**Hand-over note: shopping guide robot, visit to a retail service company**

The customer leases equipment to shopping centres. They want a guide robot: a wheeled base, a slim column and a screen head that turns and nods. It greets shoppers, talks, leads them to a shop and goes back to its dock. They expect to take 1,000 a year.

What they need:
- 1 m tall, so that a child and an adult can both use it. Base at most 370 mm wide and 410 mm deep, for the gaps between racks.
- At most 25 kg, for two people to lift into a van.
- Eight hours on a charge at 40 W average; recharged overnight.
- At least 0.5 m/s on hard floors, with 3 mm joints and ramps of 1 in 20.
- The screen turns at least 70 degrees each way and looks up at least 20.
- It must never drive down a step or escalator. A touch from ahead or behind must stop it.
- Children will twist the head and poke at it. That must not break a drive or trap a finger. They would like it to stay up under a 40 N push at the screen.
- Staff need an emergency stop that halts all motion but leaves the computers running.
- It must use their existing docks, made for 25.6 V packs: 4 A, an infrared beacon, and two sprung horizontal electrodes 44 and 64 mm above the floor, upper one positive, standing 20 mm proud.
- Indoors, wiped with a damp cloth, no cables showing. The battery is changed on site.

Making cost should stay under 2,200 euros, tooling apart.

We assemble in house and have our own sheet-metal and machine shop. Regular suppliers cover castings, plastics and rubber, extrusions, printed parts, springs, coatings, circuit boards and harnesses.

---

**1. Loads that shape the robot**

I plan for 20 kg, or 196 N, with the centre of mass about 290 mm up; both are estimates until one is weighed. A 1 in 20 ramp takes 10 N and rolling about 4 N. Column and neck must take the 40 N push at the screen, 847 mm up.

**2. Turning on the spot without falling over**

Two driven wheels stand on the middle line, 260 mm apart, with a castor at each corner. The robot then turns about its own centre.

The alternative is two wheels in front and one castor behind. At the full 370 x 410 mm, with wheels 150 out and 90 ahead and the castor 150 behind, the middle lies 150 x 150 / 283 = 80 mm from the triangle's side. Four castors in that width give 99 mm, even when they trail inward. Four win.

As built they stand at 95 mm, as far out as they can swivel inside the shells. The battery lies flat, directly above the motors, to keep the weight low.

**3. Keeping both tyres on the floor**

With six wheels on a stiff frame, a joint could lift a driven tyre. Each drive therefore hangs on a sprung arm with about 5 mm of wheel travel down and 5.5 up.

- Tyre load: the spring's 25 N acts at 104 mm and the tyre at 69; with the drive's weight that gives 49 N.
- Need: each front castor carries about 24 N and takes 13 N to climb 3 mm. Two castors, ramp and rolling make 40 N.
- Grip: 2 x 49 x 0.5 = 49 N. Stiffer springs would unload the castors and cost stability.
- Torque: the ramp takes 14 N x 62.5 mm / 2 = 0.44 N m a wheel, against 1.2 rated and 3 peak.

The arm pivots 17.5 mm above the floor and 69 mm ahead of the axle, so tyre load changes by 17.5 / 69, a quarter of the traction. A pivot at axle height would make it nine tenths.

The motors are bought with 30:1 gearhead, driver, encoder and brake. Two 6001 bearings carry the axle almost in the tyre's plane, which spares the gearbox.

**4. A column that carries, and skins that come off**

Load-bearing shells would save parts, but every repair would then dismantle the robot. Instead, two 20 mm aluminium pillars carry neck and head. The push gives each 40 x 647 / 2 = 12.9 N m at its lowest cross hole, or 18 MPa on 720 mm³.

One M5 screw in a pillar's end would see about 1.3 kN. Corner brackets in front and behind widen the lever from 10 to 38 mm and cut that to about 350 N.

The skins are 3 mm ABS. At 1,000 a year, moulding forms bosses and lap seams in one shot; vacuum-formed skins would need them bonded on.

**5. A head that gives way to a child**

A hollow-shaft turning motor would be compact, but the cost aim rules it out. A small gearmotor turns the head through a 3:1 belt. The hollow shaft runs in two 6806 bearings 30 mm apart; the push loads the upper one with 40 x 162 / 30 = 216 N.

Turning 2.7 kg at about 80 mm radius up to 60 degrees/s in 0.3 s takes 0.06 N m, against 0.6 rated. For tilt, a 1.2 kg head balanced within 17 mm needs 0.2 N m, against 0.8.

Both drives have slip clutches:
- Pan: 2 faces x 0.3 x 150 N x 18 mm = 1.6 N m. A sensor reads the shaft behind the clutch, so slip loses no angle.
- Tilt: 0.6 N m at the pinion, 1.2 at the head, or 17 N lifting the chin, 70 mm ahead of the axis. An inclinometer reads the true tilt.

The 3 mm S355 yoke sees 40 x 88 / 63 = 56 MPa if one arm takes the whole push. Inner walls and a comb close the hollow U-frame beside the head to fingers.

**6. Seeing edges and people**

A sensor behind the front strip looks 40 degrees down and meets the floor 449 mm ahead of the front castors. Full braking from 0.6 m/s takes about 80 mm after the reaction but may lift the rear castors, so I plan on 1.5 m/s² after 0.1 s of reaction: 180 mm. Six floor sensors cover turns and slow reversing.

The laser scanner looks through the collar, which is polycarbonate: black to the eye, clear to infrared. Safety edges run round a bumper that slides 8 mm each way. That is short: braking at 1.5 m/s² alone takes 7.5 mm from 0.15 m/s, but 3.3 from 0.1. The robot must therefore creep near obstacles, and reverse, at 0.1 m/s at most; the model's notes still give 0.15 and 0.2, and have to come down.

**7. Power, stop and cables**

Eight iron phosphate cells in series match the dock's 25.6 V. The 15 Ah pack holds 384 Wh; eight hours use 320.

The stop button has two contacts. One drops the wheel relay and opens the brake coils' return; the other cuts pan and tilt. The computers stay on.

The neck's 12 V feed climbs one pillar and the CAN bus the other. The head's harness hangs through the 22 mm shaft bore, twists there, and climbs the yoke arm without the gears.

**8. Making**

- Moulded: shells, covers, bumper and head in ABS, PC or PC-ABS; gears and wheel hubs in glass-filled nylon. Walls are drafted; slides form the hooks. One tool serves both side panels, another both side covers.
- Laser-cut and bent: steel chassis, deck, arms and yoke; aluminium head frame and sensor rail. Clinch nuts give threads in thin sheet. Front and rear cross frames are one part.
- Turned: axles, pins and pan shaft in free-cutting steel; bearing housings in aluminium.
- Extruded: pillars, cored for end threads.
- Bought: motors, servo, castors, bearings, battery, computers, screen and sensors.

**9. Assembly and service**

1. Build the wheel drives and hang them under the chassis.
2. Lower on the carriage with castors, battery tray and motion board; add bumper and contacts.
3. Bolt on the column with its boards and sensors, then the neck.
4. Fit collar and yoke. Lower the head's pins into the yoke's forks, screw them fast and thread the harness.
5. Close the head and U-frame, then the body.
6. Slide in the battery; fit strap and hatch.

To change the battery: four hatch screws, two strap screws, two plugs.

**10. Check against the brief**

- Height 1,000 mm; base 334 x 369 mm over the safety edges: met, and just at the limit once it has grown to 370 x 410.
- Mass 20 kg, made up to 25 by the wider base, feet and ballast, against 25: no margin; to be weighed.
- Eight hours: met on paper at 83% of the pack, so one aged below that must be replaced; to be tested. Recharge at 4 A takes about four hours: met.
- Speed 0.6 m/s: met. Ramp: met by torque. Joint on a ramp: 40 N against 49 of grip, but 2 x 20 + 17 = 57 N at the full 25 kg, so the drive springs must be stronger; to be tested.
- Screen 80 degrees each way, 25 up: met.
- Steps: 180 mm needed of 449; to be tested on dark and shiny floors. In reverse, 13 mm needed of the 22 by which the rear floor sensors lead the castors. The floor sensors must move out with the castors when the base grows, or only 2 would be left. In a turn the rear ones lead a castor that still trails outward by just 120 - 109 = 11 mm sideways, so the turning speed near edges has to be worked out.
- Touch stop: only from creep speed; to be tested. At 0.1 m/s, braking leaves 4.7 of the bumper's 8 mm for the reaction, or 47 ms. With the 0.1 s planned for steps it would run 10 + 3.3 = 13 mm, so the safety edges must act in less than half that time. The robot must also begin to creep early enough for someone who steps in; how early has to be worked out, and costs pace in crowds. The edges sit 16 mm up, so a touch higher on the body goes unfelt: this stays open until the shells sense touch too.
- **40 N push: missed.** Two castors lift at about 9 N. It overturns at (196 x 74 + 49 x 49) / 847 = 20 N. The full width would give about 24 N, and 5 kg of low ballast 5 to 6 more. A slim base costs this, but a child can push that hard: it must grow to the full 370 x 410 mm, with low ballast up to 25 kg in all and fixed corner feet about 170 mm out each way. To pass joints and ramps these stand some 5 mm off the floor, so the robot leans first, and its centre of mass, 240 mm up with the ballast at 50, moves 240 x 5 / (170 - 99) = 17 mm. With the near tyre pushing up 40 mm inside them, they hold (245 x 153 - 57 x 40) / 847 = 42 N. That is barely enough, so their exact place has to be worked out and a sudden push tested.
- Twisting and fingers: clutches and comb are provided; to be tested.
- Emergency stop: provided. Grip limits braking to about 2.2 m/s², or 13 N m of pitching, while the rear castors lift at about 11; to be tested at full speed. The wider base and its ballast cure this: with the front castors touching the floor 20 mm further out, at 125 mm, 57 N of grip makes 57 x 0.24 = 14 N m, while the rear castors lift at (245 - 2 x 57) x 0.125 = 16.
- Dock: voltage, heights and polarity met. A receiver at the rear looks for the beacon; I must ask the customer for the beacon's signal and height to match it. The contacts lie 7 mm inside the rear edge, within the electrodes' 20. They must move back with that edge when the base grows, or they would lie 27 inside.
- Hidden cables and battery change on site: met.
- Damp cloth: the pointer's port and the vents are open; to be tested.
- Cost: not costed; parts and labour must be priced against the 2,200 euros before release. Shared tools, bent sheet, the belt drive and catalogue drives serve it.

Other weak spots: the neck hides what lies astern from the scanner, leaving one sonar there; it needs a second beside it unless its view proves to span the base. Wheel torque, braking included, passes through one set screw on the motor's flat. Its hold at the 3 N m peak must be calculated, and a second screw added if it falls short.

The model that follows still lacks the wider base with its feet, ballast and stronger drive springs, and shells that sense touch. I won't release it without them, nor before I have worked out how early it must begin to creep and how fast it may turn near edges, as each guards people.

design.py (build123d, millimetres) builds the pieces and their assembly, and ends with product, the parts list, where each made piece names the folder of its shop programs. Its other words: bodies: what moves as one, the first standing still; joins: how the copies of a body hold; joints: a tree, each at 0 in the pose drawn; holds_by: the pair that keeps a setting, or hand, or load; lifted: off the floor for this move; stops: copies that meet at the end of a range; couples: gears, screws, belts and cables; rolls: how it runs on the floor; springs: their two ends; order: each copy with the way it comes from, and how far; show: about six seconds of the product at work; along: threaded on before the wire is fixed; yearly: how many are made in a year; spec: the ratings, loads, sizes and flows of such a product; drives: what moves each axis; harnesses: wires and cables with their ends, holds and runs, cut to length. Part 1 of 4:

FILE: design.py
"""Mall guide robot: two sprung drive wheels, a slim column, and a screen head that pans and tilts.

The face looks along -y, and +x is the robot's left. Covers and frame pieces have the robot's origin as their own.
"""
import math
from functools import cache

from build123d import *


# ---- Axes
HEIGHT = 1000
WHEEL_D, WHEEL_W, TRACK = 125, 30, 260
AXLE_Z = WHEEL_D / 2
PAN_Z, PAN_RANGE = 700, (-80, 80)
TILT_Z, TILT_RANGE = 860, (-10, 25)
FACE_Y = -70

# ---- Body shells
WALL, THIN_WALL, DRAFT = 3, 2.5, 1.5
# Rows: height, half width, depth in the middle, corner x, corner y, how far the nose stands out, roundness
COLUMN_ROWS = [(410, 98, 98, 66, 74, 0, 1), (500, 102, 102, 66, 74, 0, 1), (600, 107, 107, 66, 74, 0, 1),
               (675, 110.5, 110.5, 66, 74, 0, 1), (740, 109, 109, 66, 74, 0, 1)]
FRONT_ROWS = [(20, 165, 156, 130, 174, 0, 0), (100, 161.5, 143, 129, 166, 0, 0), (150, 159, 135, 128, 161, 3, 0),
              (200, 156, 127, 127, 156, 12, 0), (228, 152, 121, 126, 152, 15, 0), (245, 142, 117, 120, 144, 14, 0.1),
              (265, 126, 112, 104, 123, 10, 0.35), (285, 111, 107, 86, 100, 4, 0.65), (310, 101, 102, 70, 80, 0, 0.9),
              (340, 97, 99, 66, 74, 0, 1), *COLUMN_ROWS]
REAR_ROWS = [(20, 165, 178, 130, 171, 0, 0), (100, 161.5, 174, 129, 165, 0, 0), (150, 159, 171, 127, 160, 0, 0),
             (200, 156, 167, 124, 153, 0, 0), (228, 152, 158, 116, 142, 0, 0.1), (245, 142, 146, 106, 128, 0, 0.25),
             (265, 126, 129, 93, 110, 0, 0.5), (285, 111, 114, 80, 94, 0, 0.75), (310, 101, 103, 70, 80, 0, 0.95),
             (340, 97, 98, 66, 74, 0, 1), *COLUMN_ROWS]
BODY_LEVELS = [20, 50, 80, 110, 140, 165, 185, *range(200, 330, 10), 335, 355, 380, *range(410, 741, 30)]
CORNER_AT, CORNER_BLEND, NOSE_W = 0.55, 0.03, 36  # the first two are shares of the way from the seam to the middle
BODY_STATIONS = [-0.04, 0, 0.04, 0.1, 0.2, 0.31, 0.41, 0.48, 0.52, 0.55, 0.58, 0.62, 0.69, 0.77, 0.85, 0.93]
HEM_Z, NECK_SIDE_Z, NECK_FRONT_Z, NECK_REAR_Z = 27, 722, 677, 712
LAP, LAP_GAP = 3, 0.3  # tongue along the side seams
STRIP_TOP, STRIP_STEP, STRIP_FOOT = 594, 365, 268
STRIP_TOP_W, STRIP_NECK_W, STRIP_FOOT_W = 29, 24, 34
SLOT_W, SLOT_H, SLOT_Z, SLOT_ARCH = 102, 7, 612, 8
SONAR_Z, SONAR_HOLE, SONAR_D, SONAR_Y = 208, 20, 16, -125
RING_D, RING_Z, RING_X, RING_H, RING_LEAN = 120, 98, 149, 11, 3
RING_SCREWS = [(-14, 44), (14, 44)]
COVER_HOOK_X, COVER_HOOK_ANGLE, COVER_SEAT, RING_FLOOR = 42, 45, 8, 2.2
COVER_D, COVER_CROWN = 114, 6
# Side panel: half of its leaf outline (y, z), and its crown (x, z)
PANEL_LEAF = [(0, 412), (10, 412), (22, 430), (36, 500), (45, 590), (48, 655), (47, 674), (30, 696), (12, 705), (0, 705)]
PANEL_CROWN = [(103, 400), (113, 467), (123, 587), (128, 715)]
HOOK_W, HOOK_Y, HOOK_BARB, HOOK_RAMP, HOOK_ZS = 10, 7, 0.85, 1.2, (475, 640)
HOOK_SLOTS = (12, 11)  # the upper slot sets a panel's height, the lower takes up the mouldings' scatter
HATCH_W, HATCH_Z0, HATCH_Z1, HATCH_SEAT_Y = 226, 82, 184, 154
HATCH_SCREWS = [(x, z) for x in (-101, 101) for z in (94, 172)]
STOP_Z, STOP_Y, SWITCH_Z, SWITCH_Y = 625, 101, 350, 92  # stop button and power switch
CONTACT_Z, CONTACT_PITCH, CONTACT_L, CONTACT_W, CARRIER_Y = 54, 20, 76, 9, 177
CARRIER_W, CARRIER_H, CARRIER_SEAT_Y = 92, 36, 160
CARRIER_SCREWS = [(-12, CONTACT_Z), (12, CONTACT_Z)]
CONTACT_T, CONTACT_SCREW_X, CONTACT_CROWN, CONTACT_RISE = 0.8, 28, 34, 3.5  # the crown stands above the screw heads
REAR_EYES, REAR_EYE_Y = [(-20, 206), (20, 206)], 163  # reversing sonar and dock receiver

# ---- Collar, U-frame, head and cap; outlines are half control polygons (x, z) from the chin to the crown
COLLAR_FOOT, COLLAR_KNEE, COLLAR_RIM, COLLAR_FLOOR_Z = (106.7, 668), (105.7, 700), (98, 759), 757
COLLAR_POSTS, COLLAR_SEAT_Z, COLLAR_LIP = [(-48, -34), (48, -34), (0, 41)], 750, 1.2
U_OUTLINE = [(0, 760), (30, 760), (76, 767), (101, 781), (110, 810), (115, 850), (118, 890), (119, 917), (117, 935), (99, 935), (60, 935), (0, 935)]
U_OPENING = [(0, 781), (28, 781), (68, 786), (88, 793), (92, 812), (96, 850), (99, 895), (100, 930), (100, 970), (80, 970), (0, 970)]
U_FRONT_Y, U_REAR_Y, U_EDGE_R = -73.5, 48, 7  # depths
HEAD_LAP, U_HOOK_XS, U_HOOK_W, U_BARB, COMB_PITCH = 2, (28, 36), 2.4, 0.8, 8
HEAD_OUTLINE = [(0, 782), (28, 782), (67, 787), (87, 793.5), (91, 812), (94.5, 850), (97, 895), (98, 915), (97, 929), (82, 929), (50, 929), (0, 929)]
HEAD_HALF_W, HEAD_Z0, HEAD_Z1, HEAD_EDGE_R = 98, 782, 929, 4
# Back of the head: y, half width, underside, top
HEAD_ROWS = [(-4, 98.1, 781.9, 929.1), (0, 98, 782, 929), (20, 97, 785, 928.6), (40, 95, 793, 928.2), (60, 89, 807, 927.8),
             (80, 78, 827, 927.3), (96, 62, 849, 926.5), (108, 44, 871, 923)]
HEAD_BACK_Y = HEAD_ROWS[-1][0]
SCREEN_W, SCREEN_H, SCREEN_Z, CAMERA_Z = 155, 88, 847, 907
CAP_Y, CAP_BRIM_R, CAP_FOOT_R, CAP_TOP_R, CAP_EDGE_R = 16, 84, 78, 63, 20
CAP_Z, CAP_SCREW_Z = HEAD_Z1 + 0.2, 913
BEZEL_SCREWS = [(-58, 907), (58, 907), (-24, 796), (24, 796)]
HEAD_SCREWS, HEAD_TAB_Y = [(-64, 872), (64, 872)], 56

# ---- Frame
PLATE, SHEET = 3, 2
CHASSIS_Z, CASTOR_H, TRAY_Z, DECK_Z, NECK_Z = 29, 68, 92, 179, 672  # undersides of the stacked plates
CHASSIS_TOP, CROSS_TOP, TRAY_TOP, DECK_TOP, NECK_TOP = CHASSIS_Z + PLATE, CASTOR_H + PLATE, TRAY_Z + SHEET, DECK_Z + PLATE, NECK_Z + PLATE
CASTOR_X, CASTOR_Y, CASTOR_D, CASTOR_TRAIL, CASTOR_HOLES = 95, 119, 50, 14, 36  # as far out as they can swivel in the shells
CHASSIS_HALF_W, TRAY_HALF_W, CROSS_Y, CROSS_SCREW_Y, CROSS_SCREW_XS = 97, 112, 66, 53, (-88, -30, 30, 88)
POST, POST_X, POST_Y = 12, 104, 78
STRAP_Y, STRAP_Z, STRAP_L, STRAP_W = POST_Y + POST / 2, (TRAY_TOP + DECK_Z) / 2, 2 * POST_X + 10, 24
BATTERY, BATTERY_Y, BATTERY_GAP, BATTERY_PLAY = (181, 167, 77), -86, 2, 1  # size, front face, room for its pad, play in the guides
PILLAR, PILLAR_X, PILLAR_BORE, PILLAR_THREAD, ANGLE_HOLE = 20, 50, 4.2, 15, 18
PILLAR_CELL, PILLAR_WEB = 5, 6.4  # four hollows leave a cross of webs for the threads
BRACKET_ZS, BRACKET_X, BRACKET_Y, BRACKET_STEP = (390, 625), 71, 46, 14
DECK_FRONT_Y, DECK_REAR_Y, DECK_FRONT_X, DECK_REAR_X, DECK_SCREW_Z = -106, 126, 84, 104, 198
# Shell screws: x, z, and the y of the face that they clamp
FRONT_FIXINGS = [(s * x, z, y) for s in (1, -1) for x, z, y in
                 [(DECK_FRONT_X, DECK_SCREW_Z, DECK_FRONT_Y), *((BRACKET_X, z + BRACKET_STEP, -BRACKET_Y) for z in BRACKET_ZS)]]
REAR_FIXINGS = [(s * x, z, y) for s in (1, -1) for x, z, y in
                [(DECK_REAR_X, DECK_SCREW_Z, DECK_REAR_Y), *((BRACKET_X, z, BRACKET_Y) for z in BRACKET_ZS)]]
RAIL_Y, RAIL_Z0, RAIL_Z1, RAIL_SCREW_ZS, PANEL_SCREW_ZS = -66, 254, 636, (241, 649), (395, 603)

# ---- Boards and sensors; a board is (width, height, middle, its corner holes' distance from the edges, further holes)
BOARD_T = 1.6
POWER_BOARD, MOTION_BOARD, NECK_BOARD = (176, 72, (0, 78), 5, (27, 31), (0, -31)), (130, 66, (0, 137), 5), (116, 76, (0, 556), 5)
NAV_BOARD, HEAD_BOARD = (100, 72, (0, 456), 3), (100, 62, (0, 859), 5)  # the first is Pico-ITX, holes 94 x 66
DEPTH_CAMERA_Z, DEPTH_CAMERA_HOLES, DEPTH_SOCKET_STEP = 317, 45, 35
DEPTH_CAMERA, DEPTH_EYES = (25, 90, 25), (-30, -5, 20, 33)  # the second eye is its projector
RANGER_ZS, RANGER_HOLES = [STRIP_TOP - STRIP_TOP_W / 2 - 45 * k for k in range(4)], 25
RANGER, RANGER_EYES, SPEAKER = (33, 13, 20), 8.6, (40, 40, 20)
STRIP_WALL, SLOT_WALL, HOOD_WALL, HOOD_SQUEEZE = 2.3, 1.6, 1.5, 0.3
SPEAKERS, SPEAKER_HOLES = [(-27, 608), (27, 608)], 28
SENSOR_HOLES, CAMERA_HOLES, POINTER_HOLES, POINTER_Y, POINTER_Z = 19, 60, 16, -36, 946
SCANNER_Y, SCANNER_HOLES = -70, 47  # level on the neck plate, it looks out through the collar
FAN_Y, FAN_Z, FAN_HOLES, AERIALS = 46, 895, 24, [(-30, -14), (30, -14)]

# ---- Bumper
# Two safety edges close round the rim and sense a touch from any side. They lead the shells all round, and by the rim's travel along y.
# Within 0.5 m of an obstacle the robot creeps at 0.15 m/s
BUMPER_OUTLINE = [(0, -161), (40, -161), (72, -168), (100, -174), (122, -176), (133, -171), (139, -152), (148, -112), (158, -60), (163, 0),
                  (158, 60), (148, 112), (139, 150), (132, 169), (121, 175), (100, 177), (55, 182), (0, 182)]
BUMPER_Z0, BUMPER_Z1, BUMPER_TRAVEL, BUMPER_RIB_X = 10, 25.5, 8, 40
BUMPER_RIM, BUMPER_RIB, BUMPER_RIB_YS, BUMPER_TIE_Y = 3.2, 1.4, (5, 56), -51  # walls of rim and ribs, cross ribs, front ties
WELL_W, WELL_L, WELL_R, WELL_Y, WELL_LIP = WHEEL_W + 5, 130, 6, 3, 0.5  # wheel wells
EDGE_W, EDGE_H, EDGE_Z, EDGE_LEAD_X = 11, 6, 16, 20  # safety edge: its foot, how far it stands out, its middle and its lead
BUMPER_GUIDES = [(x, y) for x in (-28, 28) for y in (-82, 82)]
BUMPER_SPRING_Z, BUMPER_SPRING_L, BUMPER_SPRING_D, BUMPER_WIRE = 46, 30, 10, 1

# ---- Drop-off sensors
# The floor sensors lie ahead of and outside each castor and tyre, for edges met at a slant, in a turn or in reverse (0.2 m/s, 12 to stop).
STEP_EYE, STEP_PITCH, STEP_NOSE, STEP_TAB_W = (-95, 385), 40, 22, 20  # its eye (y, z), degrees below level, eye to tab
CORNER_EYE, FLANK_EYE, FLOOR_SENSOR_HOLES = (120, 155, 20), (143, 77, -68), (-10, -18)  # x, y and heading
FLOOR_EYES = [(a * x, b * y, b * (90 + a * (heading - 90))) for (x, y, heading), b in ((CORNER_EYE, -1), (FLANK_EYE, -1), (CORNER_EYE, 1)) for a in (1, -1)]

# ---- Wheel drives
# The pivots hang under the chassis, low and far ahead, so a tyre's load changes by only a quarter of its traction.
ARM_X, ARM_R = 100, 23.5  # motor face and boss of a swing arm
PIVOT_Y, PIVOT_Z, PIVOT_D, PIVOT_PLAY, PIVOT_HOLES, SWING = -69, 17.5, 8, 1.2, 18, (-4.2, 4.7)
PIVOT_W, PIVOT_COLLAR, BUMP_PAD = 40, 10, (84, -4)
PIVOT_X = ARM_X - PIVOT_COLLAR - PIVOT_PLAY - PIVOT_W / 2
SPRING_X, SPRING_Y, TAIL_Z, SPRING_L, SPRING_D, SPRING_WIRE = 82, 35, 43, 41, 16, 1.6
MOTOR_D, MOTOR_L, MOTOR_PCD, MOTOR_PILOT, MOTOR_SHAFT = 42, 98, 35, 22, 8
WHEEL_BEARING, HOUSING_D, HOUSING_L, GUARD_T = (12, 28, 8), 44, 30, 1.5  # 6001
HUB_X, HUB_L, RIM_D, KEY, KEY_L, SET_SCREW_Z = 135, 11, 111, 4, 10, 9.5  # DIN 6885 key 4 x 4
HOUSING_END = ARM_X + PLATE + HOUSING_L

# ---- Pan and tilt
PAN_BEARING, PAN_SPAN, PAN_BORE = (30, 42, 7), 30, 22  # 6806
PAN_HOUSING_D, PAN_PCD, PAN_PILOT = 64, 54, 42
PAN_SEAT_Z, PAN_TOP_Z = PAN_Z - (PAN_SPAN + PAN_BEARING[2]) / 2, PAN_Z + (PAN_SPAN + PAN_BEARING[2]) / 2
SHAFT_FOOT_Z, SHAFT_THREAD, SHAFT_HEAD_Z, SHAFT_HEAD_D, YOKE_PCD, YOKE_PILOT = 646, 11, 730, 44, 36, 26
NOTCH_W, NOTCH_Z, HOME_Z, HOME_PIN_R, LUG_X = 10, 759, 738, 14, 36
PAN_MAGNET, ANGLE_SENSOR_Y = (33.1, 44, 5), -35  # they read the shaft itself, behind the slip clutch
BELT_PITCH, BELT_W, PULLEY_TEETH, PULLEY_Z = 2, 6, (30, 90), 660  # GT2 belt, 250 long
PAN_MOTOR_Y, PAN_MOTOR_HOLES, TENSION_SCREWS, TENSION_TRAVEL = 62, 22, [(-24, 55), (24, 55)], 5
YOKE_X, YOKE_Z, YOKE_R, YOKE_FOOT_W, YOKE_W, YOKE_TOP = 102, 770.5, 44, 52, 42, 908  # inner face, underside and inner radius
TIE_T, TIE_X, TIE_FRONT_Y, TIE_REAR_Y, TIE_Z, TIE_STEP, TIE_HOLES = 1.5, 108.7, -58, 36, 901, 11, 26
CHEEK_X, FRAME_Y, SHELF_Z = 76, -58, 921  # inner face of the cheeks, front face and shelf of the head frame
TILT_BEARING, TILT_FLANGE, PIN_D, PIN_HOLES, PIN_FLAT = (8, 16, 5), 1.1, 10, 22, 3.1
PIN_FLANGE, PIN_FLOAT = (30, 4), 1.5  # the left bearing locates the head, the right one floats so far each way
MODULE, PINION_TEETH, SEGMENT_TEETH, GEAR_W, GEAR_X, SERVO_X = 1, 20, 40, 8, 62, 49
CLUTCH_X, CLUTCH_D, CLUTCH_JOURNAL = 58, 17, 10  # the pinion slips at 0.6 N m, which is 17 N at the chin
CLUTCH_SPRING_L, CLUTCH_SCREW_ROOM = 3, 8  # the spring as fitted, and the cheek's hole round the screw's head
PAN_FLATS, CLUTCH_FLATS, KEYED_T, KEYED_PLAY = 27, 8.5, 1, 0.3  # two flats drive the steel plates of each slip clutch
TILT_STOP_R, TILT_STOP_D, OVERTRAVEL = 30, 10, 3  # studs that meet the cheeks so many degrees past the range
SERVO_Y = MODULE * (PINION_TEETH + SEGMENT_TEETH) / 2
SERVO_HOLES, SERVO_OFFSET = (48, 10), 10  # standard servo case


# ======== Sketches and features
WAYS = {"x": Vector(1, 0, 0), "y": Vector(0, 1, 0), "z": Vector(0, 0, 1)}


def across(axis, at):
    """The sketch plane square to an axis; its coordinates are (y, z), (x, z) or (x, y)."""
    return {"x": Plane.YZ.offset(at), "y": Plane.XZ.offset(-at), "z": Plane.XY.offset(at)}[axis]


def grid(u, v, centre=(0, 0)):
    """The corners of a hole pattern u by v."""
    return sorted({(centre[0] + a * u / 2, centre[1] + b * v / 2) for a in (-1, 1) for b in (-1, 1)})


def polar(r, degrees, centre=(0, 0)):
    return centre[0] + r * math.cos(math.radians(degrees)), centre[1] + r * math.sin(math.radians(degrees))


def bolt_circle(d, count=4, start=45, centre=(0, 0)):
    return [polar(d / 2, start + 360 * k / count, centre) for k in range(count)]


def mirrored(half):
    """A whole outline from its right half."""
    return [*half, *((-u, v) for u, v in reversed(half) if u)]


def rect(u0, u1, v0, v1, r=0):
    return rects([((u0 + u1) / 2, (v0 + v1) / 2)], abs(u1 - u0), abs(v1 - v0), r)


def rects(spots, w, h, r=0):
    with BuildSketch() as sketch, Locations(*spots):
        RectangleRounded(w, h, r) if r else Rectangle(w, h)
    return sketch.sketch


def discs(spots, d):
    with BuildSketch() as sketch, Locations(*spots):
        Circle(d / 2)
    return sketch.sketch


def disc(d, centre=(0, 0)):
    return discs([centre], d)


def slots(spots, length, width, angle=0):
    with BuildSketch() as sketch, Locations(*spots):
        SlotOverall(length, width, rotation=angle)
    return sketch.sketch


def poly(points, r=0):
    turning = sum(a[0] * b[1] - a[1] * b[0] for a, b in zip(points, [*points[1:], points[0]]))
    with BuildSketch() as sketch:
        Polygon(*(points if turning > 0 else points[::-1]), align=None)
        if r:
            fillet(sketch.vertices(), r)
    return sketch.sketch


def inset_points(points, by, closed=True):
    """A polygon moved to its left, which is inward if it runs anticlockwise."""
    p, out = [Vector(*q) for q in points], []
    for k, here in enumerate(p):
        before = here - p[k - 1] if closed or k else p[1] - here
        after = p[(k + 1) % len(p)] - here if closed or k < len(p) - 1 else before
        a, b = (Vector(-v.Y, v.X).normalized() for v in (before, after))
        moved = here + (a + b) * (by / (1 + a.dot(b)))
        out.append((moved.X, moved.Y))
    return out


def folded(points, t, r=None):
    """The section of a bent sheet: the points follow one face, and the metal lies to their left."""
    p, other = [Vector(*q) for q in points], inset_points(points, t, closed=False)
    with BuildSketch() as sketch:
        add(poly([*points, *reversed(other)]))
        for k in range(1, len(p) - 1):
            left = (p[k] - p[k - 1]).cross(p[k + 1] - p[k]).Z > 0
            for corner, outside in ((points[k], left), (other[k], not left)):
                fillet(sketch.vertices().sort_by_distance(corner)[0], (r or t) + t * outside)
    return sketch.sketch


def shield(half, inset=0):
    """A smooth symmetric outline inside its half control polygon."""
    poles = inset_points(mirrored(half), inset)[:len(half)]
    knots = [0] * 3 + list(range(len(poles) - 2)) + [len(poles) - 3] * 3
    right = Edge.make_bspline([(u, v, 0) for u, v in poles], knots, 3)
    left = Edge.make_bspline([(-u, v, 0) for u, v in reversed(poles)], knots, 3)
    return Face(Wire([right, left]))


def pad(sketch, axis, start, end, mode=Mode.ADD):
    """Extrudes a sketch along an axis, from one coordinate to another."""
    return extrude(across(axis, start) * sketch, abs(end - start), dir=WAYS[axis] * math.copysign(1, end - start), mode=mode)


def pocket(sketch, axis, start, end):
    return pad(sketch, axis, start, end, Mode.SUBTRACT)


def trim(sketch, axis, start=-1100, end=1100):
    return pad(sketch, axis, start, end, Mode.INTERSECT)


def holes(spots, d, axis, start, end):
    return pocket(discs(spots, d), axis, start, end)


PITCH = {3: 0.5, 4: 0.7, 5: 0.8, 6: 1}


def tapped(spots, d, axis, mouth, depth):
    """Blind threads, drilled three pitches deeper than they are tapped."""
    holes(spots, d, axis, mouth, mouth + depth)
    holes(spots, d - PITCH[d], axis, mouth, mouth + depth + math.copysign(3 * PITCH[d], depth))


def taper(length, draft=DRAFT):
    """What a drafted face gains over a length."""
    return abs(length) * math.tan(math.radians(draft))


def bosses(spots, d, axis, start, end, draft=DRAFT, mode=Mode.ADD):
    """Drafted round bosses or holes: d across at the start, widening toward the end."""
    way, length = WAYS[axis] * (end - start), abs(end - start)
    seats = [Plane(across(axis, start).from_local_coords(spot), z_dir=way) for spot in spots]
    add([Solid.make_cone(d / 2, d / 2 + taper(length, draft), length, seat) for seat in seats], mode=mode)


def ribs(spots, w, h, axis, start, end, draft=DRAFT, r=0, mode=Mode.ADD):
    """Drafted oblong ribs or recesses: w by h at the start, widening toward the end."""
    more = taper(end - start, draft)
    ends = [[(across(axis, at) * rects([spot], w + 2 * g, h + 2 * g, r and r + g)).wire() for at, g in ((start, 0), (end, more))] for spot in spots]
    add(Compound([Solid.make_loft(pair, ruled=True) for pair in ends]), mode=mode)


def turn(profile, mode=Mode.ADD):
    """Revolves a profile of (diameter, z) points about z."""
    return revolve(Plane.XZ * poly([(d / 2, z) for d, z in profile]), Axis.Z, mode=mode)


def ring(bore, d, length):
    with BuildPart() as part:
        pad(disc(d), "z", 0, length)
        Hole(bore / 2)
    return part.part


def flats(width):
    """What two flats, so far apart along x, take off a round."""
    return rects(grid(2 * width, 0), width, 2 * width)


def keyed_plate(shaft, width, d):
    """A clutch plate that slides along a shaft with two flats, and turns with it."""
    with BuildPart() as plate:
        pad(disc(d), "z", 0, KEYED_T)
        pocket(disc(shaft + KEYED_PLAY) - flats(width + KEYED_PLAY), "z", 0, KEYED_T)
    return plate.part


def eased(rows, at):
    """The row at a place between the given ones, on curves that never overshoot them."""
    k = max(0, min(len(rows) - 2, sum(row[0] <= at for row in rows) - 1))
    step = rows[k + 1][0] - rows[k][0]
    t, out = (at - rows[k][0]) / step, []
    for i in range(1, len(rows[0])):
        rates = [(b[i] - a[i]) / (b[0] - a[0]) for a, b in zip(rows, rows[1:])]
        slopes = [rates[0], *(2 * p * q / (p + q) if p * q > 0 else 0 for p, q in zip(rates, rates[1:])), rates[-1]]
        out.append((1 + 2 * t) * (1 - t) ** 2 * rows[k][i] + t * t * (3 - 2 * t) * rows[k + 1][i]
                   + step * t * (1 - t) * ((1 - t) * slopes[k] - t * slopes[k + 1]))
    return out


# ======== Body skin
FRONT, REAR = -1, 1


def body_point(row, u):
    """A point of the body's section, u of the way from the side seam to the middle."""
    width, depth, corner_x, corner_y, nose, roundness = row

    def cornered(u):
        if u < CORNER_AT:
            t = u / CORNER_AT
            return Vector(width - (width - corner_x) * (0.16 * t + 0.84 * max(t, 0) ** 2), corner_y * t)
        t = (1 - u) / (1 - CORNER_AT)
        return Vector(corner_x * t, depth - nose + (corner_y - depth + nose) * t * t + nose * math.exp(-(corner_x * t / NOSE_W) ** 2))

    base = sum((cornered(u + CORNER_BLEND * k / 8) for k in range(-7, 8, 2)), Vector()) / 8
    y = depth * math.sin(u * math.pi / 2)
    column = Vector((width - taper(6) * math.tanh(y / 6)) * math.cos(u * math.pi / 2), y)
    return base * (1 - roundness) + column * roundness


@cache
def body_net(half):
    """For each level the skin's points, each with the level step that leads 1 mm under the skin."""
    rows, net = FRONT_ROWS if half == FRONT else REAR_ROWS, []
    for z in BODY_LEVELS:
        row, above, below, level = eased(rows, z), eased(rows, z + 3), eased(rows, z - 3), []
        for u in [*BODY_STATIONS, 1]:
            along = (body_point(row, u + 0.005) - body_point(row, u - 0.005)).normalized()
            inward = Vector(-along.Y, along.X)
            slope = (body_point(above, u) - body_point(below, u)).dot(inward) / 6
            level.append((body_point(row, u), inward * math.hypot(1, slope)))
        net.append(level)
    return net


@cache
def body(half, under=0):
    """The front or rear half of the body as a solid, so far under the skin; it runs a little past the seam."""
    stations, sections = [*BODY_STATIONS, 1, *(2 - u for u in reversed(BODY_STATIONS))], []
    for z, level in zip(BODY_LEVELS, body_net(half)):
        right = [point + inward * under for point, inward in level]
        points = [*((p.X, half * p.Y, z) for p in right), *((-p.X, half * p.Y, z) for p in right[-2::-1])]
        sections.append(Wire([Edge.make_spline(points, parameters=stations), Edge.make_line(points[-1], points[0])]))
    return Solid.make_loft(sections)


def column_radius(z):
    return eased(FRONT_ROWS, z)[0]


def body_side_view(half, seam=0):
    """Hem, seam and neckline of a shell (y, z)."""
    neck_z, reach = NECK_FRONT_Z if half == FRONT else NECK_REAR_Z, 200
    fall = (NECK_SIDE_Z - neck_z) / column_radius(neck_z)
    return poly([(half * y, HEM_Z + y * taper(1, 0.6)) for y in (-seam, reach)] + [(half * y, NECK_SIDE_Z - y * fall) for y in (reach, -seam)])


def ring_place(side):
    """The seat of a side ring: z points out of the base, y up its leaning flank."""
    return Rot(0, 0, 90 * side) * Pos(0, -RING_X, RING_Z) * Rot(90 - RING_LEAN, 0, 0)


@cache
def seam_openings(half):
    """What the seam leaves open for the side rings and the side panels' hooks."""
    with BuildPart() as cutter:
        with Locations(ring_place(1), ring_place(-1)):
            Cylinder(RING_D / 2 + 0.5, 50, rotation=(0, 0, 90))
        for z, height in zip(HOOK_ZS, HOOK_SLOTS):
            ribs([(0, z)], 260, height, "y", half * (HOOK_Y + 0.05), -half * 8, 1)
    return cutter.part


def strip_outline(grow=0):
    top, neck, foot = (w / 2 + grow for w in (STRIP_TOP_W, STRIP_NECK_W, STRIP_FOOT_W))
    top_z, foot_z = STRIP_TOP - STRIP_TOP_W / 2, STRIP_FOOT + STRIP_FOOT_W / 2
    flank = [(foot, foot_z), (foot, STRIP_STEP - 5 + grow / 4), (neck, STRIP_STEP + 5 + grow / 4), (top, top_z)]
    with BuildSketch() as sketch:
        with BuildLine():
            mirror(Polyline(*flank), Plane.YZ)
            ThreePointArc((top, top_z), (0, top_z + top), (-top, top_z))
            ThreePointArc((foot, foot_z), (0, foot_z - foot), (-foot, foot_z))
        make_face()
    return sketch.sketch


def slot_outline(grow=0):
    arch = Edge.make_three_point_arc((-SLOT_W / 2, SLOT_Z - SLOT_ARCH), (0, SLOT_Z), (SLOT_W / 2, SLOT_Z - SLOT_ARCH))
    with BuildSketch() as sketch:
        SlotArc(arch, SLOT_H + 2 * grow)
    return sketch.sketch


def skin_patch(half, under, outline, back=60):
    """What lies under the skin within an outline seen along y, back to a depth."""
    with BuildPart() as patch:
        add(body(half, under))
        trim(outline, "y", half * back, half * 200)
    return patch.part


def make_front_shell():
    with BuildPart() as fittings:  # bosses, gussets and ribs
        for x, z, y in FRONT_FIXINGS:
            bosses([(x, z)], 8.6, "y", y, y - 50, 0.6)
            ribs([(x, z)], 1.2, 26, "y", y - 8, y - 50, 0.6)
        for z, y in ((110, -134), (150, -126)):
            ribs([(0, z)], 330, 1.2, "y", y, y - 45, 0.6)
        bosses([(0, SONAR_Z)], SONAR_HOLE + 4, "y", SONAR_Y + 12, SONAR_Y - 8)
    with BuildPart() as room:
        add(body(FRONT, WALL))
        add(fittings.part, mode=Mode.SUBTRACT)
    with BuildPart() as rebate:
        pad(rect(-200, 200, HEM_Z - 3, NECK_SIDE_Z + 6), "y", 0, LAP + 1)
        add(body(FRONT, (WALL + LAP_GAP) / 2), mode=Mode.SUBTRACT)
    with BuildPart() as sockets:  # seats of the M4 inserts, cored down to the wall
        for x, z, y in FRONT_FIXINGS:
            pad(disc(5, (x, z)), "y", y + 1, y - 6)
            bosses([(x, z)], 5, "y", y - 6, y - 45, -0.5)
        add(body(FRONT, WALL - 0.4), mode=Mode.INTERSECT)
    with BuildPart() as shell:
        add(body(FRONT))
        trim(body_side_view(FRONT, LAP), "x")
        add([room.part, rebate.part], mode=Mode.SUBTRACT)
        add(seam_openings(FRONT), mode=Mode.SUBTRACT)
        pocket(strip_outline() + slot_outline(), "y", -70, -140)
        holes([(0, SONAR_Z)], SONAR_HOLE, "y", SONAR_Y - 6, SONAR_Y + 13)
        add(sockets.part, mode=Mode.SUBTRACT)
    return shell.part


@cache
def rear_recesses(grow=0):
    """Screw wells, button wells and the hatch's seat in the rear shell"""
    with BuildPart() as recesses:
        for x, z, y in REAR_FIXINGS:
            bosses([(x, z)], 9 + 2 * grow, "y", y + THIN_WALL - grow, y + 55, 1)
        bosses([(0, STOP_Z)], 46 + 2 * grow, "y", STOP_Y - grow, STOP_Y + 15, 10)
        bosses([(0, SWITCH_Z)], 26 + 2 * grow, "y", SWITCH_Y - grow, SWITCH_Y + 15, 10)
        ribs([(0, (HATCH_Z0 + HATCH_Z1) / 2)], HATCH_W + 2 * grow, HATCH_Z1 - HATCH_Z0 + 2 * grow, "y", HATCH_SEAT_Y - grow, 185, 1, 10 + grow)
    return recesses.part


def rear_windows():
    """Vents behind the computer and the window of the charging contacts"""
    return slots([(0, z) for z in range(440, 500, 9)], 56, 3.5) + rects([(0, CONTACT_Z)], CARRIER_W + 2, CARRIER_H + 2, 5)


def battery_opening():
    return rect(-BATTERY[0] / 2 - 3, BATTERY[0] / 2 + 3, HATCH_Z0 + 6, HATCH_Z1 - 6, 4) + rects([(0, STRAP_Z)], STRAP_L + 2, STRAP_W + 4, 5)


def make_rear_shell():
    with BuildPart() as fittings:
        add(rear_recesses(THIN_WALL))
        bosses(HATCH_SCREWS, 6.5, "y", HATCH_SEAT_Y - 8, HATCH_SEAT_Y - 1)
        bosses(REAR_EYES, SONAR_HOLE + 4, "y", REAR_EYE_Y - 12, REAR_EYE_Y + 8)
        for z in (415, 520, 570):
            ribs([(0, z)], 150, 1.3, "y", column_radius(z) - 16, 115, 0.6)
    with BuildPart() as room:
        add(body(REAR, WALL))
        add(fittings.part, mode=Mode.SUBTRACT)
    with BuildPart() as rebate:
        add(body(REAR, (WALL - LAP_GAP) / 2))
        trim(rect(-200, 200, HEM_Z - 3, NECK_SIDE_Z + 6), "y", -1, LAP + LAP_GAP)
    with BuildPart() as shell:
        add(body(REAR))
        trim(body_side_view(REAR), "x")
        for cutter in (room.part, rebate.part, seam_openings(REAR), rear_recesses()):
            add(cutter, mode=Mode.SUBTRACT)
        pocket(rear_windows() + battery_opening() + disc(22.3, (0, STOP_Z)) + disc(19.5, (0, SWITCH_Z)) + discs(HATCH_SCREWS, 2.3), "y", 88, 190)
        holes([(x, z) for x, z, _ in REAR_FIXINGS], 4.5, "y", BRACKET_Y - 1, DECK_REAR_Y + 5)
        bosses(REAR_EYES, SONAR_HOLE - 0.1, "y", REAR_EYE_Y + 8, REAR_EYE_Y - 13, 0.6, Mode.SUBTRACT)
    return shell.part


def hatch_outline(inset=0):
    return rect(-HATCH_W / 2 + inset, HATCH_W / 2 - inset, HATCH_Z0 + inset, HATCH_Z1 - inset, 10 - inset)


def make_hatch():
    with BuildPart() as room:
        add(skin_patch(REAR, THIN_WALL, hatch_outline(-2), HATCH_SEAT_Y - 2))
        bosses(HATCH_SCREWS, 11, "y", HATCH_SEAT_Y - 3, 180, mode=Mode.SUBTRACT)
    with BuildPart() as hatch:
        add(skin_patch(REAR, 0, hatch_outline(0.2), HATCH_SEAT_Y))
        add(room.part, mode=Mode.SUBTRACT)
        bosses(HATCH_SCREWS, 7, "y", HATCH_SEAT_Y + THIN_WALL, 180, mode=Mode.SUBTRACT)
        pocket(discs(HATCH_SCREWS, 3.2) + slots([(x, z) for x in (-36, 36) for z in range(115, 155, 9)], 56, 3.5), "y", 150, 180)
    return hatch.part


def window_insert(outline, wall):
    """A window that lies flush in the front shell, on a flange bonded behind it."""
    def layer(under, grow, back):
        with BuildPart() as patch:
            loft([across("y", y) * outline(grow + taper(1, 0.7) * (y + 95)) for y in (-back, -130)], ruled=True)
            add(body(FRONT, under), mode=Mode.INTERSECT)
        return patch.part

    with BuildPart() as insert:
        add(layer(0, -0.2, 70))
        add(layer(WALL + 0.1, 3.5, 72))
        add(layer(WALL + wall, 5, 60), mode=Mode.SUBTRACT)
        add(layer(wall, -0.2 - wall, 60), mode=Mode.SUBTRACT)
    return insert.part


def make_front_strip():
    lens_z = STRIP_TOP - STRIP_TOP_W / 2
    lens_y = -column_radius(lens_z)
    with BuildPart() as strip:
        add(window_insert(strip_outline, STRIP_WALL))
        bosses([(0, lens_z)], 8, "y", lens_y - 0.8, lens_y + 1, 45)  # raised eye of the top ranger
        pocket(slots([(0, STEP_EYE[1] - 1)], 14, 9, 90), "y", -90, -110)  # port of the step sensor
    return strip.part


def make_slot_insert():
    with BuildPart() as insert:
        add(window_insert(slot_outline, SLOT_WALL))
        pocket(slot_outline(-2.1) & rects([(x, SLOT_Z) for x in range(-36, 37, 18)], 16.4, 30), "y", -80, -120)  # sound slits
    return insert.part


def light_hood(face_y, w, z0, z1, cells, eyes):
    """A rubber grid from the sensors' faces to the strip, so that no emitter shares a cell with a receiver. Cells are (x, z, width, height)."""
    floor = face_y - HOOD_WALL
    with BuildPart() as hood:
        ribs([(0, (z0 + z1) / 2)], w, z1 - z0, "y", face_y, face_y - 22, -0.6)
        for x, z, cell_w, cell_h in cells:
            ribs([(x, z)], cell_w, cell_h, "y", floor, floor - 22, 0.6, 1, Mode.SUBTRACT)
        pocket(eyes, "y", face_y, floor)
        add(body(FRONT, STRIP_WALL - HOOD_SQUEEZE), mode=Mode.INTERSECT)
    return hood.part


def make_ranger_hood():
    w, h, pitch = RANGER_EYES - HOOD_WALL, RANGER[1], RANGER_ZS[0] - RANGER_ZS[1]
    eyes = [spot for z in RANGER_ZS for spot in grid(RANGER_EYES, 0, (0, z))]
    cells = [(*eye, w, h) for eye in eyes] + [(0, z + pitch / 2, RANGER_EYES + w, pitch - h - 2 * HOOD_WALL) for z in RANGER_ZS[1:]]
    return light_hood(RAIL_Y - RANGER[2], 2 * RANGER_EYES + HOOD_WALL, RANGER_ZS[-1] - h / 2 - HOOD_WALL, RANGER_ZS[0] + h / 2 + HOOD_WALL, cells, discs(eyes, 6))


def make_camera_hood():
    w, h, depth = DEPTH_CAMERA
    walls = [DEPTH_CAMERA_Z + v for v in (DEPTH_EYES[0] - 9, sum(DEPTH_EYES[:2]) / 2, sum(DEPTH_EYES[1:3]) / 2, DEPTH_EYES[-1] + 9)]
    cells = [(0, (a + b) / 2, w - 2 * HOOD_WALL, b - a - HOOD_WALL) for a, b in zip(walls, walls[1:])]
    return light_hood(RAIL_Y - depth, w, walls[0] - HOOD_WALL / 2, walls[-1] + HOOD_WALL / 2, cells, discs([(0, DEPTH_CAMERA_Z + v) for v in DEPTH_EYES], 11.5))


def sound_way(grow=0):
    """A chamber over both speakers' cones, and a spout to the chest slot."""
    (x, z), face = SPEAKERS[1], RAIL_Y - SPEAKER[2]
    w = 2 * x + SPEAKER[0] - 4 + 2 * grow
    with BuildPart() as way:
        ribs([(0, z)], w, SPEAKER[1] - 4 + 2 * grow, "y", face, face - 2.5 - grow, -1, 5 + grow)
        ribs([(0, SLOT_Z - SLOT_ARCH / 2 + 1)], w - 0.6, 10 + 2 * grow, "y", face - 1, face - 21 + grow, -0.6, 1.5 + grow)
    return way.part


def make_sound_duct():
    with BuildPart() as duct:
        add(sound_way(HOOD_WALL))
        add(sound_way(), mode=Mode.SUBTRACT)
        add(body(FRONT, WALL + SLOT_WALL - HOOD_SQUEEZE), mode=Mode.INTERSECT)
    return duct.part


def make_sonar_sleeve():
    barb = [(SONAR_HOLE + 0.5, 5), (SONAR_HOLE + 0.9, 7), (SONAR_HOLE + 0.5, 7.4)]
    with BuildPart() as sleeve:  # z points into the body
        turn([(SONAR_D - 0.5, 0), (SONAR_HOLE, 0), (SONAR_HOLE + 0.4, 1), *barb, (SONAR_HOLE + 0.6, 12), (24, 12), (23.9, 14), (SONAR_D - 0.3, 14)])
    return sleeve.part


@cache
def panel_body(under=0):
    """A side panel as a solid: a drafted leaf under a crown that is curved both ways."""
    centre, root, tip = -90, 80, 135
    with BuildSketch(Plane.XZ) as crown:
        with BuildLine():
            edge = Spline(*[(x - under, z) for x, z in PANEL_CROWN])
            Polyline(edge @ 0, (centre + 50, PANEL_CROWN[0][1]), (centre + 50, PANEL_CROWN[-1][1]), edge @ 1)
        make_face()
    axis = Axis((centre, 0, 0), (0, 0, 1))
    with BuildPart() as panel:
        loft([across("x", x) * shield(PANEL_LEAF, under + taper(x - root, 4) - 1.5) for x in (root - under, tip)], ruled=True)
        revolve(crown.sketch.rotate(axis, -30), axis, 60, mode=Mode.INTERSECT)
        fillet(panel.faces().filter_by(GeomType.REVOLUTION).edges(), 4.5 - under)
    return panel.part


def column_hull(grow=0):
    """The round upper column, which the side panels lie on."""
    with BuildPart() as hull:
        with BuildSketch(Plane.YZ):
            with BuildLine():
                edge = Spline(*[(column_radius(z) + grow, z) for z in BODY_LEVELS if z >= 355])
                Polyline(edge @ 0, (0, (edge @ 0).Y), (0, (edge @ 1).Y), edge @ 1)
            make_face()
        revolve(axis=Axis.Z)
    return hull.part


HOOK_NOTCH = WALL + 0.8


def hook_catch(z):
    """Where a hook's barb catches behind the shells."""
    return column_radius(z) - WALL - 0.62


def hook_section(root, catch, face, t):
    """A snap hook (along, across): its arm is notched where it passes the wall, and its barb has a ramp each way, so a pull frees it."""
    barb, crest = face + HOOK_BARB, catch - HOOK_RAMP
    return [(root, barb + 0.3), (catch + HOOK_NOTCH, barb), (catch + HOOK_NOTCH, face), (catch, face), (crest, barb), (crest - 0.4, barb),
            (crest - 2.4, face - 0.3), (crest - 2.4, face - t), (root, face - t - 0.4)]


def make_side_panel():
    with BuildPart() as hooks:
        for z in HOOK_ZS:
            pad(poly(hook_section(130, hook_catch(z), HOOK_Y, 1.6)), "z", z - HOOK_W, z + HOOK_W)
        mirror(about=Plane.XZ)
        ribs([(0, z) for z in HOOK_ZS], 30, HOOK_W, "x", 92, 131, 0.6, mode=Mode.INTERSECT)
        add(panel_body(1), mode=Mode.INTERSECT)
    with BuildPart() as panel:
        add(panel_body())
        add(panel_body(THIN_WALL), mode=Mode.SUBTRACT)
        add(column_hull(0.1), mode=Mode.SUBTRACT)
        add(hooks.part)
    return panel.part


def make_side_ring():
    with BuildPart() as dish:
        turn([(0, 0), (RING_D - 1, 0), (RING_D, RING_H), (RING_D - 4.4, RING_H), (RING_D - 5.4, RING_FLOOR), (0, RING_FLOOR)])
        bosses(bolt_circle(COVER_D - 1, 6, 30), 3, "z", COVER_SEAT, 1)  # seats of the cover
        pocket(rects(grid(2 * COVER_HOOK_X - 2.9, 0), 3, HOOK_W + 0.8).rotate(Axis.Z, COVER_HOOK_ANGLE), "z", 0, RING_FLOOR)
        holes(RING_SCREWS, 4.5, "z", 0, 3)
        holes([(0, AXLE_Z - RING_Z)], 26, "z", 0, RING_FLOOR)  # room for the wheel's screw
    return dish.part


def cover_dome(under=0):
    foot = RING_H - 2
    with BuildPart() as dome:
        with BuildSketch(Plane.YZ):
            with BuildLine():
                edge = EllipticalCenterArc((0, foot), COVER_D / 2 - 2 * under, COVER_CROWN + 2 - under, start_angle=0, arc_size=90)
                Polyline(edge @ 0, (0, foot), edge @ 1)
            make_face()
        revolve(axis=Axis.Z)
    return dome.part


def make_side_cover():
    with BuildPart() as hooks:
        pad(poly([(x, z) for z, x in hook_section(15, -0.05, COVER_HOOK_X, 1.2)]), "y", -HOOK_W, HOOK_W)
        mirror(about=Plane.YZ)
        ribs([(0, 0)], COVER_D, HOOK_W, "z", -4, RING_H + 2.3, 0.6, mode=Mode.INTERSECT)
    with BuildPart() as cover:
        add(cover_dome())
        add(cover_dome(2.2), mode=Mode.SUBTRACT)
        pad(disc(COVER_D) - disc(COVER_D - 4), "z", COVER_SEAT, RING_H - 2)
        add(hooks.part)
    return cover.part


# ======== Collar, U-frame, head and cap
def collar_body(under=0):
    """The collar as a solid, with a dished top that the U-frame turns above."""
    rim_r, rim_z = COLLAR_RIM[0] - 0.8 * under, COLLAR_RIM[1] - under
    with BuildPart() as collar:
        with BuildSketch(Plane.XZ) as section:
            with BuildLine():
                skirt = Line((COLLAR_FOOT[0] - under, COLLAR_FOOT[1]), (COLLAR_KNEE[0] - under, COLLAR_KNEE[1]))
                TangentArc(skirt @ 1, (rim_r, rim_z), tangent=skirt % 1)
                Polyline((rim_r, rim_z), (91, rim_z), (78, COLLAR_FLOOR_Z - under), (0, COLLAR_FLOOR_Z - under), (0, COLLAR_FOOT[1]), skirt @ 0)
            make_face()
            fillet(section.vertices().sort_by_distance((rim_r, rim_z))[0], 4 - under)
        revolve(axis=Axis.Z)
    return collar.part


def make_collar():
    with BuildPart() as collar:
        add(collar_body())
        add(collar_body(THIN_WALL), mode=Mode.SUBTRACT)
        bosses([(0, 0)], SHAFT_HEAD_D + 6, "z", COLLAR_FLOOR_Z + COLLAR_LIP, COLLAR_FLOOR_Z - 1)  # lip round the shaft
        bosses([(0, 0)], SHAFT_HEAD_D + 2, "z", COLLAR_FLOOR_Z + 3, COLLAR_FLOOR_Z - 4, mode=Mode.SUBTRACT)
        bosses(COLLAR_POSTS, 13, "z", COLLAR_SEAT_Z, COLLAR_FLOOR_Z - 1)
        bosses(COLLAR_POSTS, 8.6, "z", COLLAR_SEAT_Z + THIN_WALL, COLLAR_FLOOR_Z + 1, mode=Mode.SUBTRACT)
        holes(COLLAR_POSTS, 4.5, "z", COLLAR_SEAT_Z, COLLAR_FLOOR_Z)
    return collar.part


def bowl(outline, end, edge_r, under=0):
    """A drafted solid from the seam at y = 0 to a flat end with a rounded edge; in front, and under the skin, it runs past the seam."""
    way = math.copysign(1, end)
    past = bool(under) + HEAD_LAP * (way == FRONT)
    with BuildPart() as solid:
        loft([across("y", y) * shield(outline, under + taper(1, 1) * y * way) for y in (-way * past, end - way * under)], ruled=True)
        fillet(solid.faces().sort_by(Axis.Y)[0 if way < 0 else -1].edges(), edge_r - under)
    return solid.part


def seam_rebate(outline, half):
    """Cuts the lap of a seam: the front cover keeps a tongue, which enters the rear one"""
    if half == FRONT:
        pocket(rect(-150, 150, 700, HEIGHT) - shield(outline, (THIN_WALL + 0.2) / 2), "y", 0, HEAD_LAP + 1)
    else:
        pocket(shield(outline, (THIN_WALL - 0.2) / 2), "y", -1, HEAD_LAP + LAP_GAP)


def u_cutouts(end):
    """The U's inner edge and the shaft's hole; behind the axis the edge lies higher, as the head's underside does."""
    edge, way = [(x, z + 5 * (end > 0)) for x, z in U_OPENING], math.copysign(1, end)
    with BuildPart() as cutter:
        loft([across("y", y) * shield(edge, taper(1, 0.6) * (y - end) * way) for y in (-4 * way, end + 2 * way)], ruled=True)
        pad(disc(SHAFT_HEAD_D + 1), "z", 750, YOKE_Z)
    return cutter.part


U_HOOK_Z, U_CATCH_Y = YOKE_Z - 0.1, YOKE_W / 2 + 0.1


def chin_hooks(half):
    """Two ribs stiffen a skin's chin, run on under the yoke and snap up behind its far edge"""
    top, catch = U_HOOK_Z, U_CATCH_Y
    side_view = [(-26, top - 7), (-18, top), (catch, top), (catch, top + U_BARB), (catch + 1.2, top + U_BARB), (catch + 4, top - 1), (catch + 4, top - 3),
                 (-3, top - 3.6), (-4, top - 7)]
    with BuildPart() as hooks:
        ribs(grid(2 * U_HOOK_XS[half == REAR], 0, (0, top)), U_HOOK_W - 1, 20, "y", -half * (catch + 5), half * 27, 0.55)
        trim(poly([(-half * y, z) for y, z in side_view]), "x")
    return hooks.part


def u_skin(end, fittings):
    """One skin of the U-frame."""
    half = int(math.copysign(1, end))
    with BuildPart() as room:
        add(bowl(U_OUTLINE, end, U_EDGE_R, THIN_WALL))
        add(fittings, mode=Mode.SUBTRACT)
    with BuildPart() as skin:
        add(bowl(U_OUTLINE, end, U_EDGE_R))
        add(room.part, mode=Mode.SUBTRACT)
        seam_rebate(U_OUTLINE, half)
        add(u_cutouts(end), mode=Mode.SUBTRACT)
        add(chin_hooks(half))
    return skin.part


def u_guards():
    """Inner walls close the arms and a comb fills the chin, close up to the head's sweep, so that no finger hooks in"""
    opening, head = (shield(outline).edges()[0] for outline in (U_OPENING, HEAD_OUTLINE))
    lip, underside = ([(abs(p.X), p.Y) for p in edge.positions([k / 200 for k in range(201)])] for edge in (opening, head))
    with BuildPart() as guards:
        for z0, z1 in ((818, TIE_Z - TIE_STEP - 5), (TIE_Z + TIE_STEP + 5, 934)):
            (x0, _), (x1, _) = (min(lip, key=lambda p: abs(p[1] - z)) for z in (z0, z1))
            loft([across("y", y) * poly([(x0 + 1.5 - g, z0 - g + 0.6), (x0 + 2.7 + g, z0 - g + 0.6), (x1 + 2.7 + g, z1 + g - 0.6), (x1 + 1.5 - g, z1 + g - 0.6)])
                  for y, g in ((-YOKE_W / 2 - 2, 0), (U_FRONT_Y, 0.5))], ruled=True)
        for x in range(COMB_PITCH // 2, 80, COMB_PITCH):
            _, z = min((p for p in underside if p[1] < TILT_Z), key=lambda p: abs(p[0] - x))
            r, start = math.hypot(FACE_Y, TILT_Z - z) + 1, math.degrees(math.atan2(z - TILT_Z, FACE_Y))
            sweep = [polar(r, start + step, (0, TILT_Z)) for step in (1, 7, 13, 19)]
            with BuildPart():
                ribs([(x, z - 10)], 1, 40, "y", sweep[-1][0], U_FRONT_Y, 0.55)
                trim(poly([(U_FRONT_Y, sweep[0][1] + 0.2), *sweep, (sweep[-1][0], 750), (U_FRONT_Y, 750)]), "x")
        mirror(about=Plane.YZ)
    return guards.part


U_FRONT_SCREWS, U_REAR_SCREWS = grid(2 * TIE_X, 2 * TIE_STEP, (0, TIE_Z)), grid(2 * TIE_X, 0, (0, TIE_Z))


def make_u_frame_front():
    with BuildPart() as fittings:
        bosses(U_FRONT_SCREWS, 5.8, "y", TIE_FRONT_Y, U_FRONT_Y, 0.6)
        ribs(grid(2 * TIE_X + 10, 2 * TIE_STEP, (0, TIE_Z)), 6, 1.4, "y", TIE_FRONT_Y - 1, U_FRONT_Y, 0.6)
        add(u_guards())
    with BuildPart() as skin:
        add(u_skin(U_FRONT_Y, fittings.part))
        bosses(U_FRONT_SCREWS, 2.35, "y", TIE_FRONT_Y, U_FRONT_Y + THIN_WALL + 0.5, -0.55, Mode.SUBTRACT)
    return skin.part


def make_u_frame_rear():
    with BuildPart() as fittings:
        bosses(U_REAR_SCREWS, 10, "y", TIE_REAR_Y, U_REAR_Y, 1)
    with BuildPart() as skin:
        add(u_skin(U_REAR_Y, fittings.part))
        bosses(U_REAR_SCREWS, 6.6, "y", TIE_REAR_Y + THIN_WALL, U_REAR_Y + 1, 1, Mode.SUBTRACT)
        holes(U_REAR_SCREWS, 3.4, "y", TIE_REAR_Y, U_REAR_Y)
    return skin.part

def head_openings(half):
    """What the head's seam leaves open: the tilt pins and stops, the harness and the room under the cap"""
    reach, low, high = -13.5 if half == FRONT else 21, TILT_Z - TILT_STOP_R - 6.5, TILT_Z - TILT_STOP_R + 10
    with BuildPart() as cutter:
        pad(disc(14, (0, TILT_Z)), "x", -110, 110)
        pad(poly([(-9 * half, low - 0.6), (reach, low), (reach, high), (-9 * half, high + 0.6)], 5), "x", -110, 110)
        if half == FRONT:
            pad(poly(mirrored([(34, -46), (68, -18), (74, 9)]), 6), "z", HEAD_Z1 - 7, HEAD_Z1 + 5)
        else:
            pad(poly(mirrored([(82.9, -9), (82.5, 25), (69, 42), (44, 72)]), 3), "z", HEAD_Z1 - 7, HEAD_Z1 + 5)
            pad(poly([(-9, TILT_Z - 12), (32, TILT_Z - 11), (32, TILT_Z + 16), (-9, TILT_Z + 17)], 5), "x", -110, -80)
    return cutter.part


def make_face_bezel():
    with BuildPart() as room:
        add(bowl(HEAD_OUTLINE, FACE_Y, HEAD_EDGE_R, THIN_WALL))
        bosses(BEZEL_SCREWS, 6, "y", FRAME_Y, FACE_Y, 1, Mode.SUBTRACT)
    with BuildPart() as bezel:
        add(bowl(HEAD_OUTLINE, FACE_Y, HEAD_EDGE_R))
        add(room.part, mode=Mode.SUBTRACT)
        seam_rebate(HEAD_OUTLINE, FRONT)
        add(head_openings(FRONT), mode=Mode.SUBTRACT)
        pocket(rects([(0, SCREEN_Z)], SCREEN_W + 0.6, SCREEN_H + 0.6, 1) + disc(6, (0, CAMERA_Z)), "y", FACE_Y - 1, FACE_Y + 4)
        holes([(x, CAMERA_Z) for x in (-42, -14, 14, 42)], 1.2, "y", FACE_Y - 1, FACE_Y + 4)  # microphone ports
        bosses(BEZEL_SCREWS, 2.35, "y", FRAME_Y, FACE_Y + THIN_WALL, -0.55, Mode.SUBTRACT)
    return bezel.part


@cache
def head_back(under=0):
    """The back of the head as a solid; its underside is a barrel about the tilt axis."""
    first, last, sections = -2 * bool(under), HEAD_BACK_Y - under, []
    for k in range(13):
        y = first + (last - first) * k / 12
        rates = [(b - a) / 2 for a, b in zip(eased(HEAD_ROWS, y - 1), eased(HEAD_ROWS, y + 1))]
        half_w, z0, z1 = (v + way * under * math.hypot(1, rate) for v, way, rate in zip(eased(HEAD_ROWS, y), (-1, 1, -1), rates))
        poles = inset_points(mirrored(HEAD_OUTLINE), under)[:len(HEAD_OUTLINE)]
        stretch = (z1 - z0) / (HEAD_Z1 - HEAD_Z0 - 2 * under)
        half = [(round(x, 6) * half_w / (HEAD_HALF_W - under), z0 + (z - HEAD_Z0 - under) * stretch) for x, z in poles]
        sections.append((across("y", y) * shield(half)).wire())
    return Solid.make_loft(sections)


def head_vents():
    return slots([(x, 897) for x in range(-24, 25, 6)], 30, 2.5, 90)


def make_head_shell():
    with BuildPart() as room:
        add(head_back(THIN_WALL))
        bosses(HEAD_SCREWS, 11, "y", HEAD_TAB_Y, HEAD_BACK_Y, 1, Mode.SUBTRACT)
    with BuildPart() as shell:
        add(head_back())
        add(room.part, mode=Mode.SUBTRACT)
        seam_rebate(HEAD_OUTLINE, REAR)
        add(head_openings(REAR), mode=Mode.SUBTRACT)
        bosses(HEAD_SCREWS, 7, "y", HEAD_TAB_Y + THIN_WALL, HEAD_BACK_Y, 1, Mode.SUBTRACT)
        pocket(discs(HEAD_SCREWS, 3.4) + head_vents(), "y", HEAD_TAB_Y, HEAD_BACK_Y + 1)
    return shell.part


def cap_body(under=0):
    with BuildPart() as cap:
        with BuildSketch(Plane.XZ):
            with BuildLine():
                edge = FilletPolyline((CAP_BRIM_R - under, CAP_Z), (CAP_BRIM_R - under, CAP_Z + 3 - 0.6 * under), (CAP_FOOT_R - under, CAP_Z + 8 - 0.6 * under),
                                      (CAP_TOP_R - 0.8 * under, HEIGHT - under), (0, HEIGHT - under), radius=[3 - under, 6 + under, CAP_EDGE_R - under])
                Polyline(edge @ 0, (0, CAP_Z), edge @ 1)
            make_face()
        revolve(axis=Axis.Z)
    return cap.part


def pointer_port():
    """The open port that the pointer's beam leaves by"""
    return Solid.make_cone(4.6, 5.6, 60, Plane((0, 9 - CAP_FOOT_R, POINTER_Z), z_dir=(0, -1, 0)))


def make_cap():
    with BuildPart() as legs:  # screwed to the head frame's cheeks
        inner, foot, root = CHEEK_X + PLATE, CAP_SCREW_Z - 5, CAP_Z + 9
        for side in (1, -1):
            pad(poly([(side * x, z) for x, z in ((inner + 0.1, foot), (inner + 2.6, foot), (inner + 3.5, root), (inner - 0.2, root))]), "y", -8, 8)
        trim(poly(mirrored([(5.5, foot), (6.2, root)])), "x")
        turn([(0, foot), (2 * CAP_BRIM_R, foot), (2 * CAP_BRIM_R, CAP_Z + 1.5), (2 * CAP_FOOT_R, CAP_Z + 6.8), (0, CAP_Z + 6.8)], Mode.INTERSECT)
    with BuildPart() as cap:
        add(cap_body())
        add(cap_body(2), mode=Mode.SUBTRACT)
        add(legs.part)
        holes([(0, CAP_SCREW_Z)], 3.4, "x", -90, 90)
        add(pointer_port(), mode=Mode.SUBTRACT)
    return cap.part


EDGE_LEAD_HOLES = [(-half * EDGE_LEAD_X, half * 128) for half in (FRONT, REAR)]
EDGE_LEADS = [(x, y) for (x, _), (_, y) in zip(EDGE_LEAD_HOLES, (BUMPER_OUTLINE[0], BUMPER_OUTLINE[-1]))]
WELLS = grid(TRACK, 0, (0, WELL_Y))


def bumper_body(under=0):
    inset = under * BUMPER_RIM / THIN_WALL
    with BuildPart() as rim:
        loft([across("z", z) * shield(BUMPER_OUTLINE, inset + taper(z - BUMPER_Z0, 2)) for z in (BUMPER_Z0, BUMPER_Z1 - under)], ruled=True)
        fillet(rim.faces().sort_by(Axis.Z)[-1].edges(), 4 - under)
    return rim.part


def bumper_openings():
    """Room for the wheels, their arms, the castors and the floor sensors' view"""
    more, swivel = 2 * BUMPER_TRAVEL, CASTOR_D + 2 * CASTOR_TRAIL + 4
    arm = [(PIVOT_X - PIVOT_W / 2 - 6, -CASTOR_Y + 20), (ARM_X + 9, -CASTOR_Y + 20), (ARM_X + 9, 0), (ARM_X - 3, 0), (ARM_X - 3, PIVOT_Y + 19),
           (PIVOT_X - PIVOT_W / 2 - 6, PIVOT_Y + 19)]
    return (rects(WELLS, WELL_W, WELL_L, WELL_R) + slots(grid(2 * CASTOR_X, 2 * CASTOR_Y), swivel + more, swivel, 90)
            + poly(arm, 3) + poly([(-x, y) for x, y in arm], 3) + slots([eye[:2] for eye in FLOOR_EYES], 20, 14, 90) + discs(EDGE_LEAD_HOLES, 11))
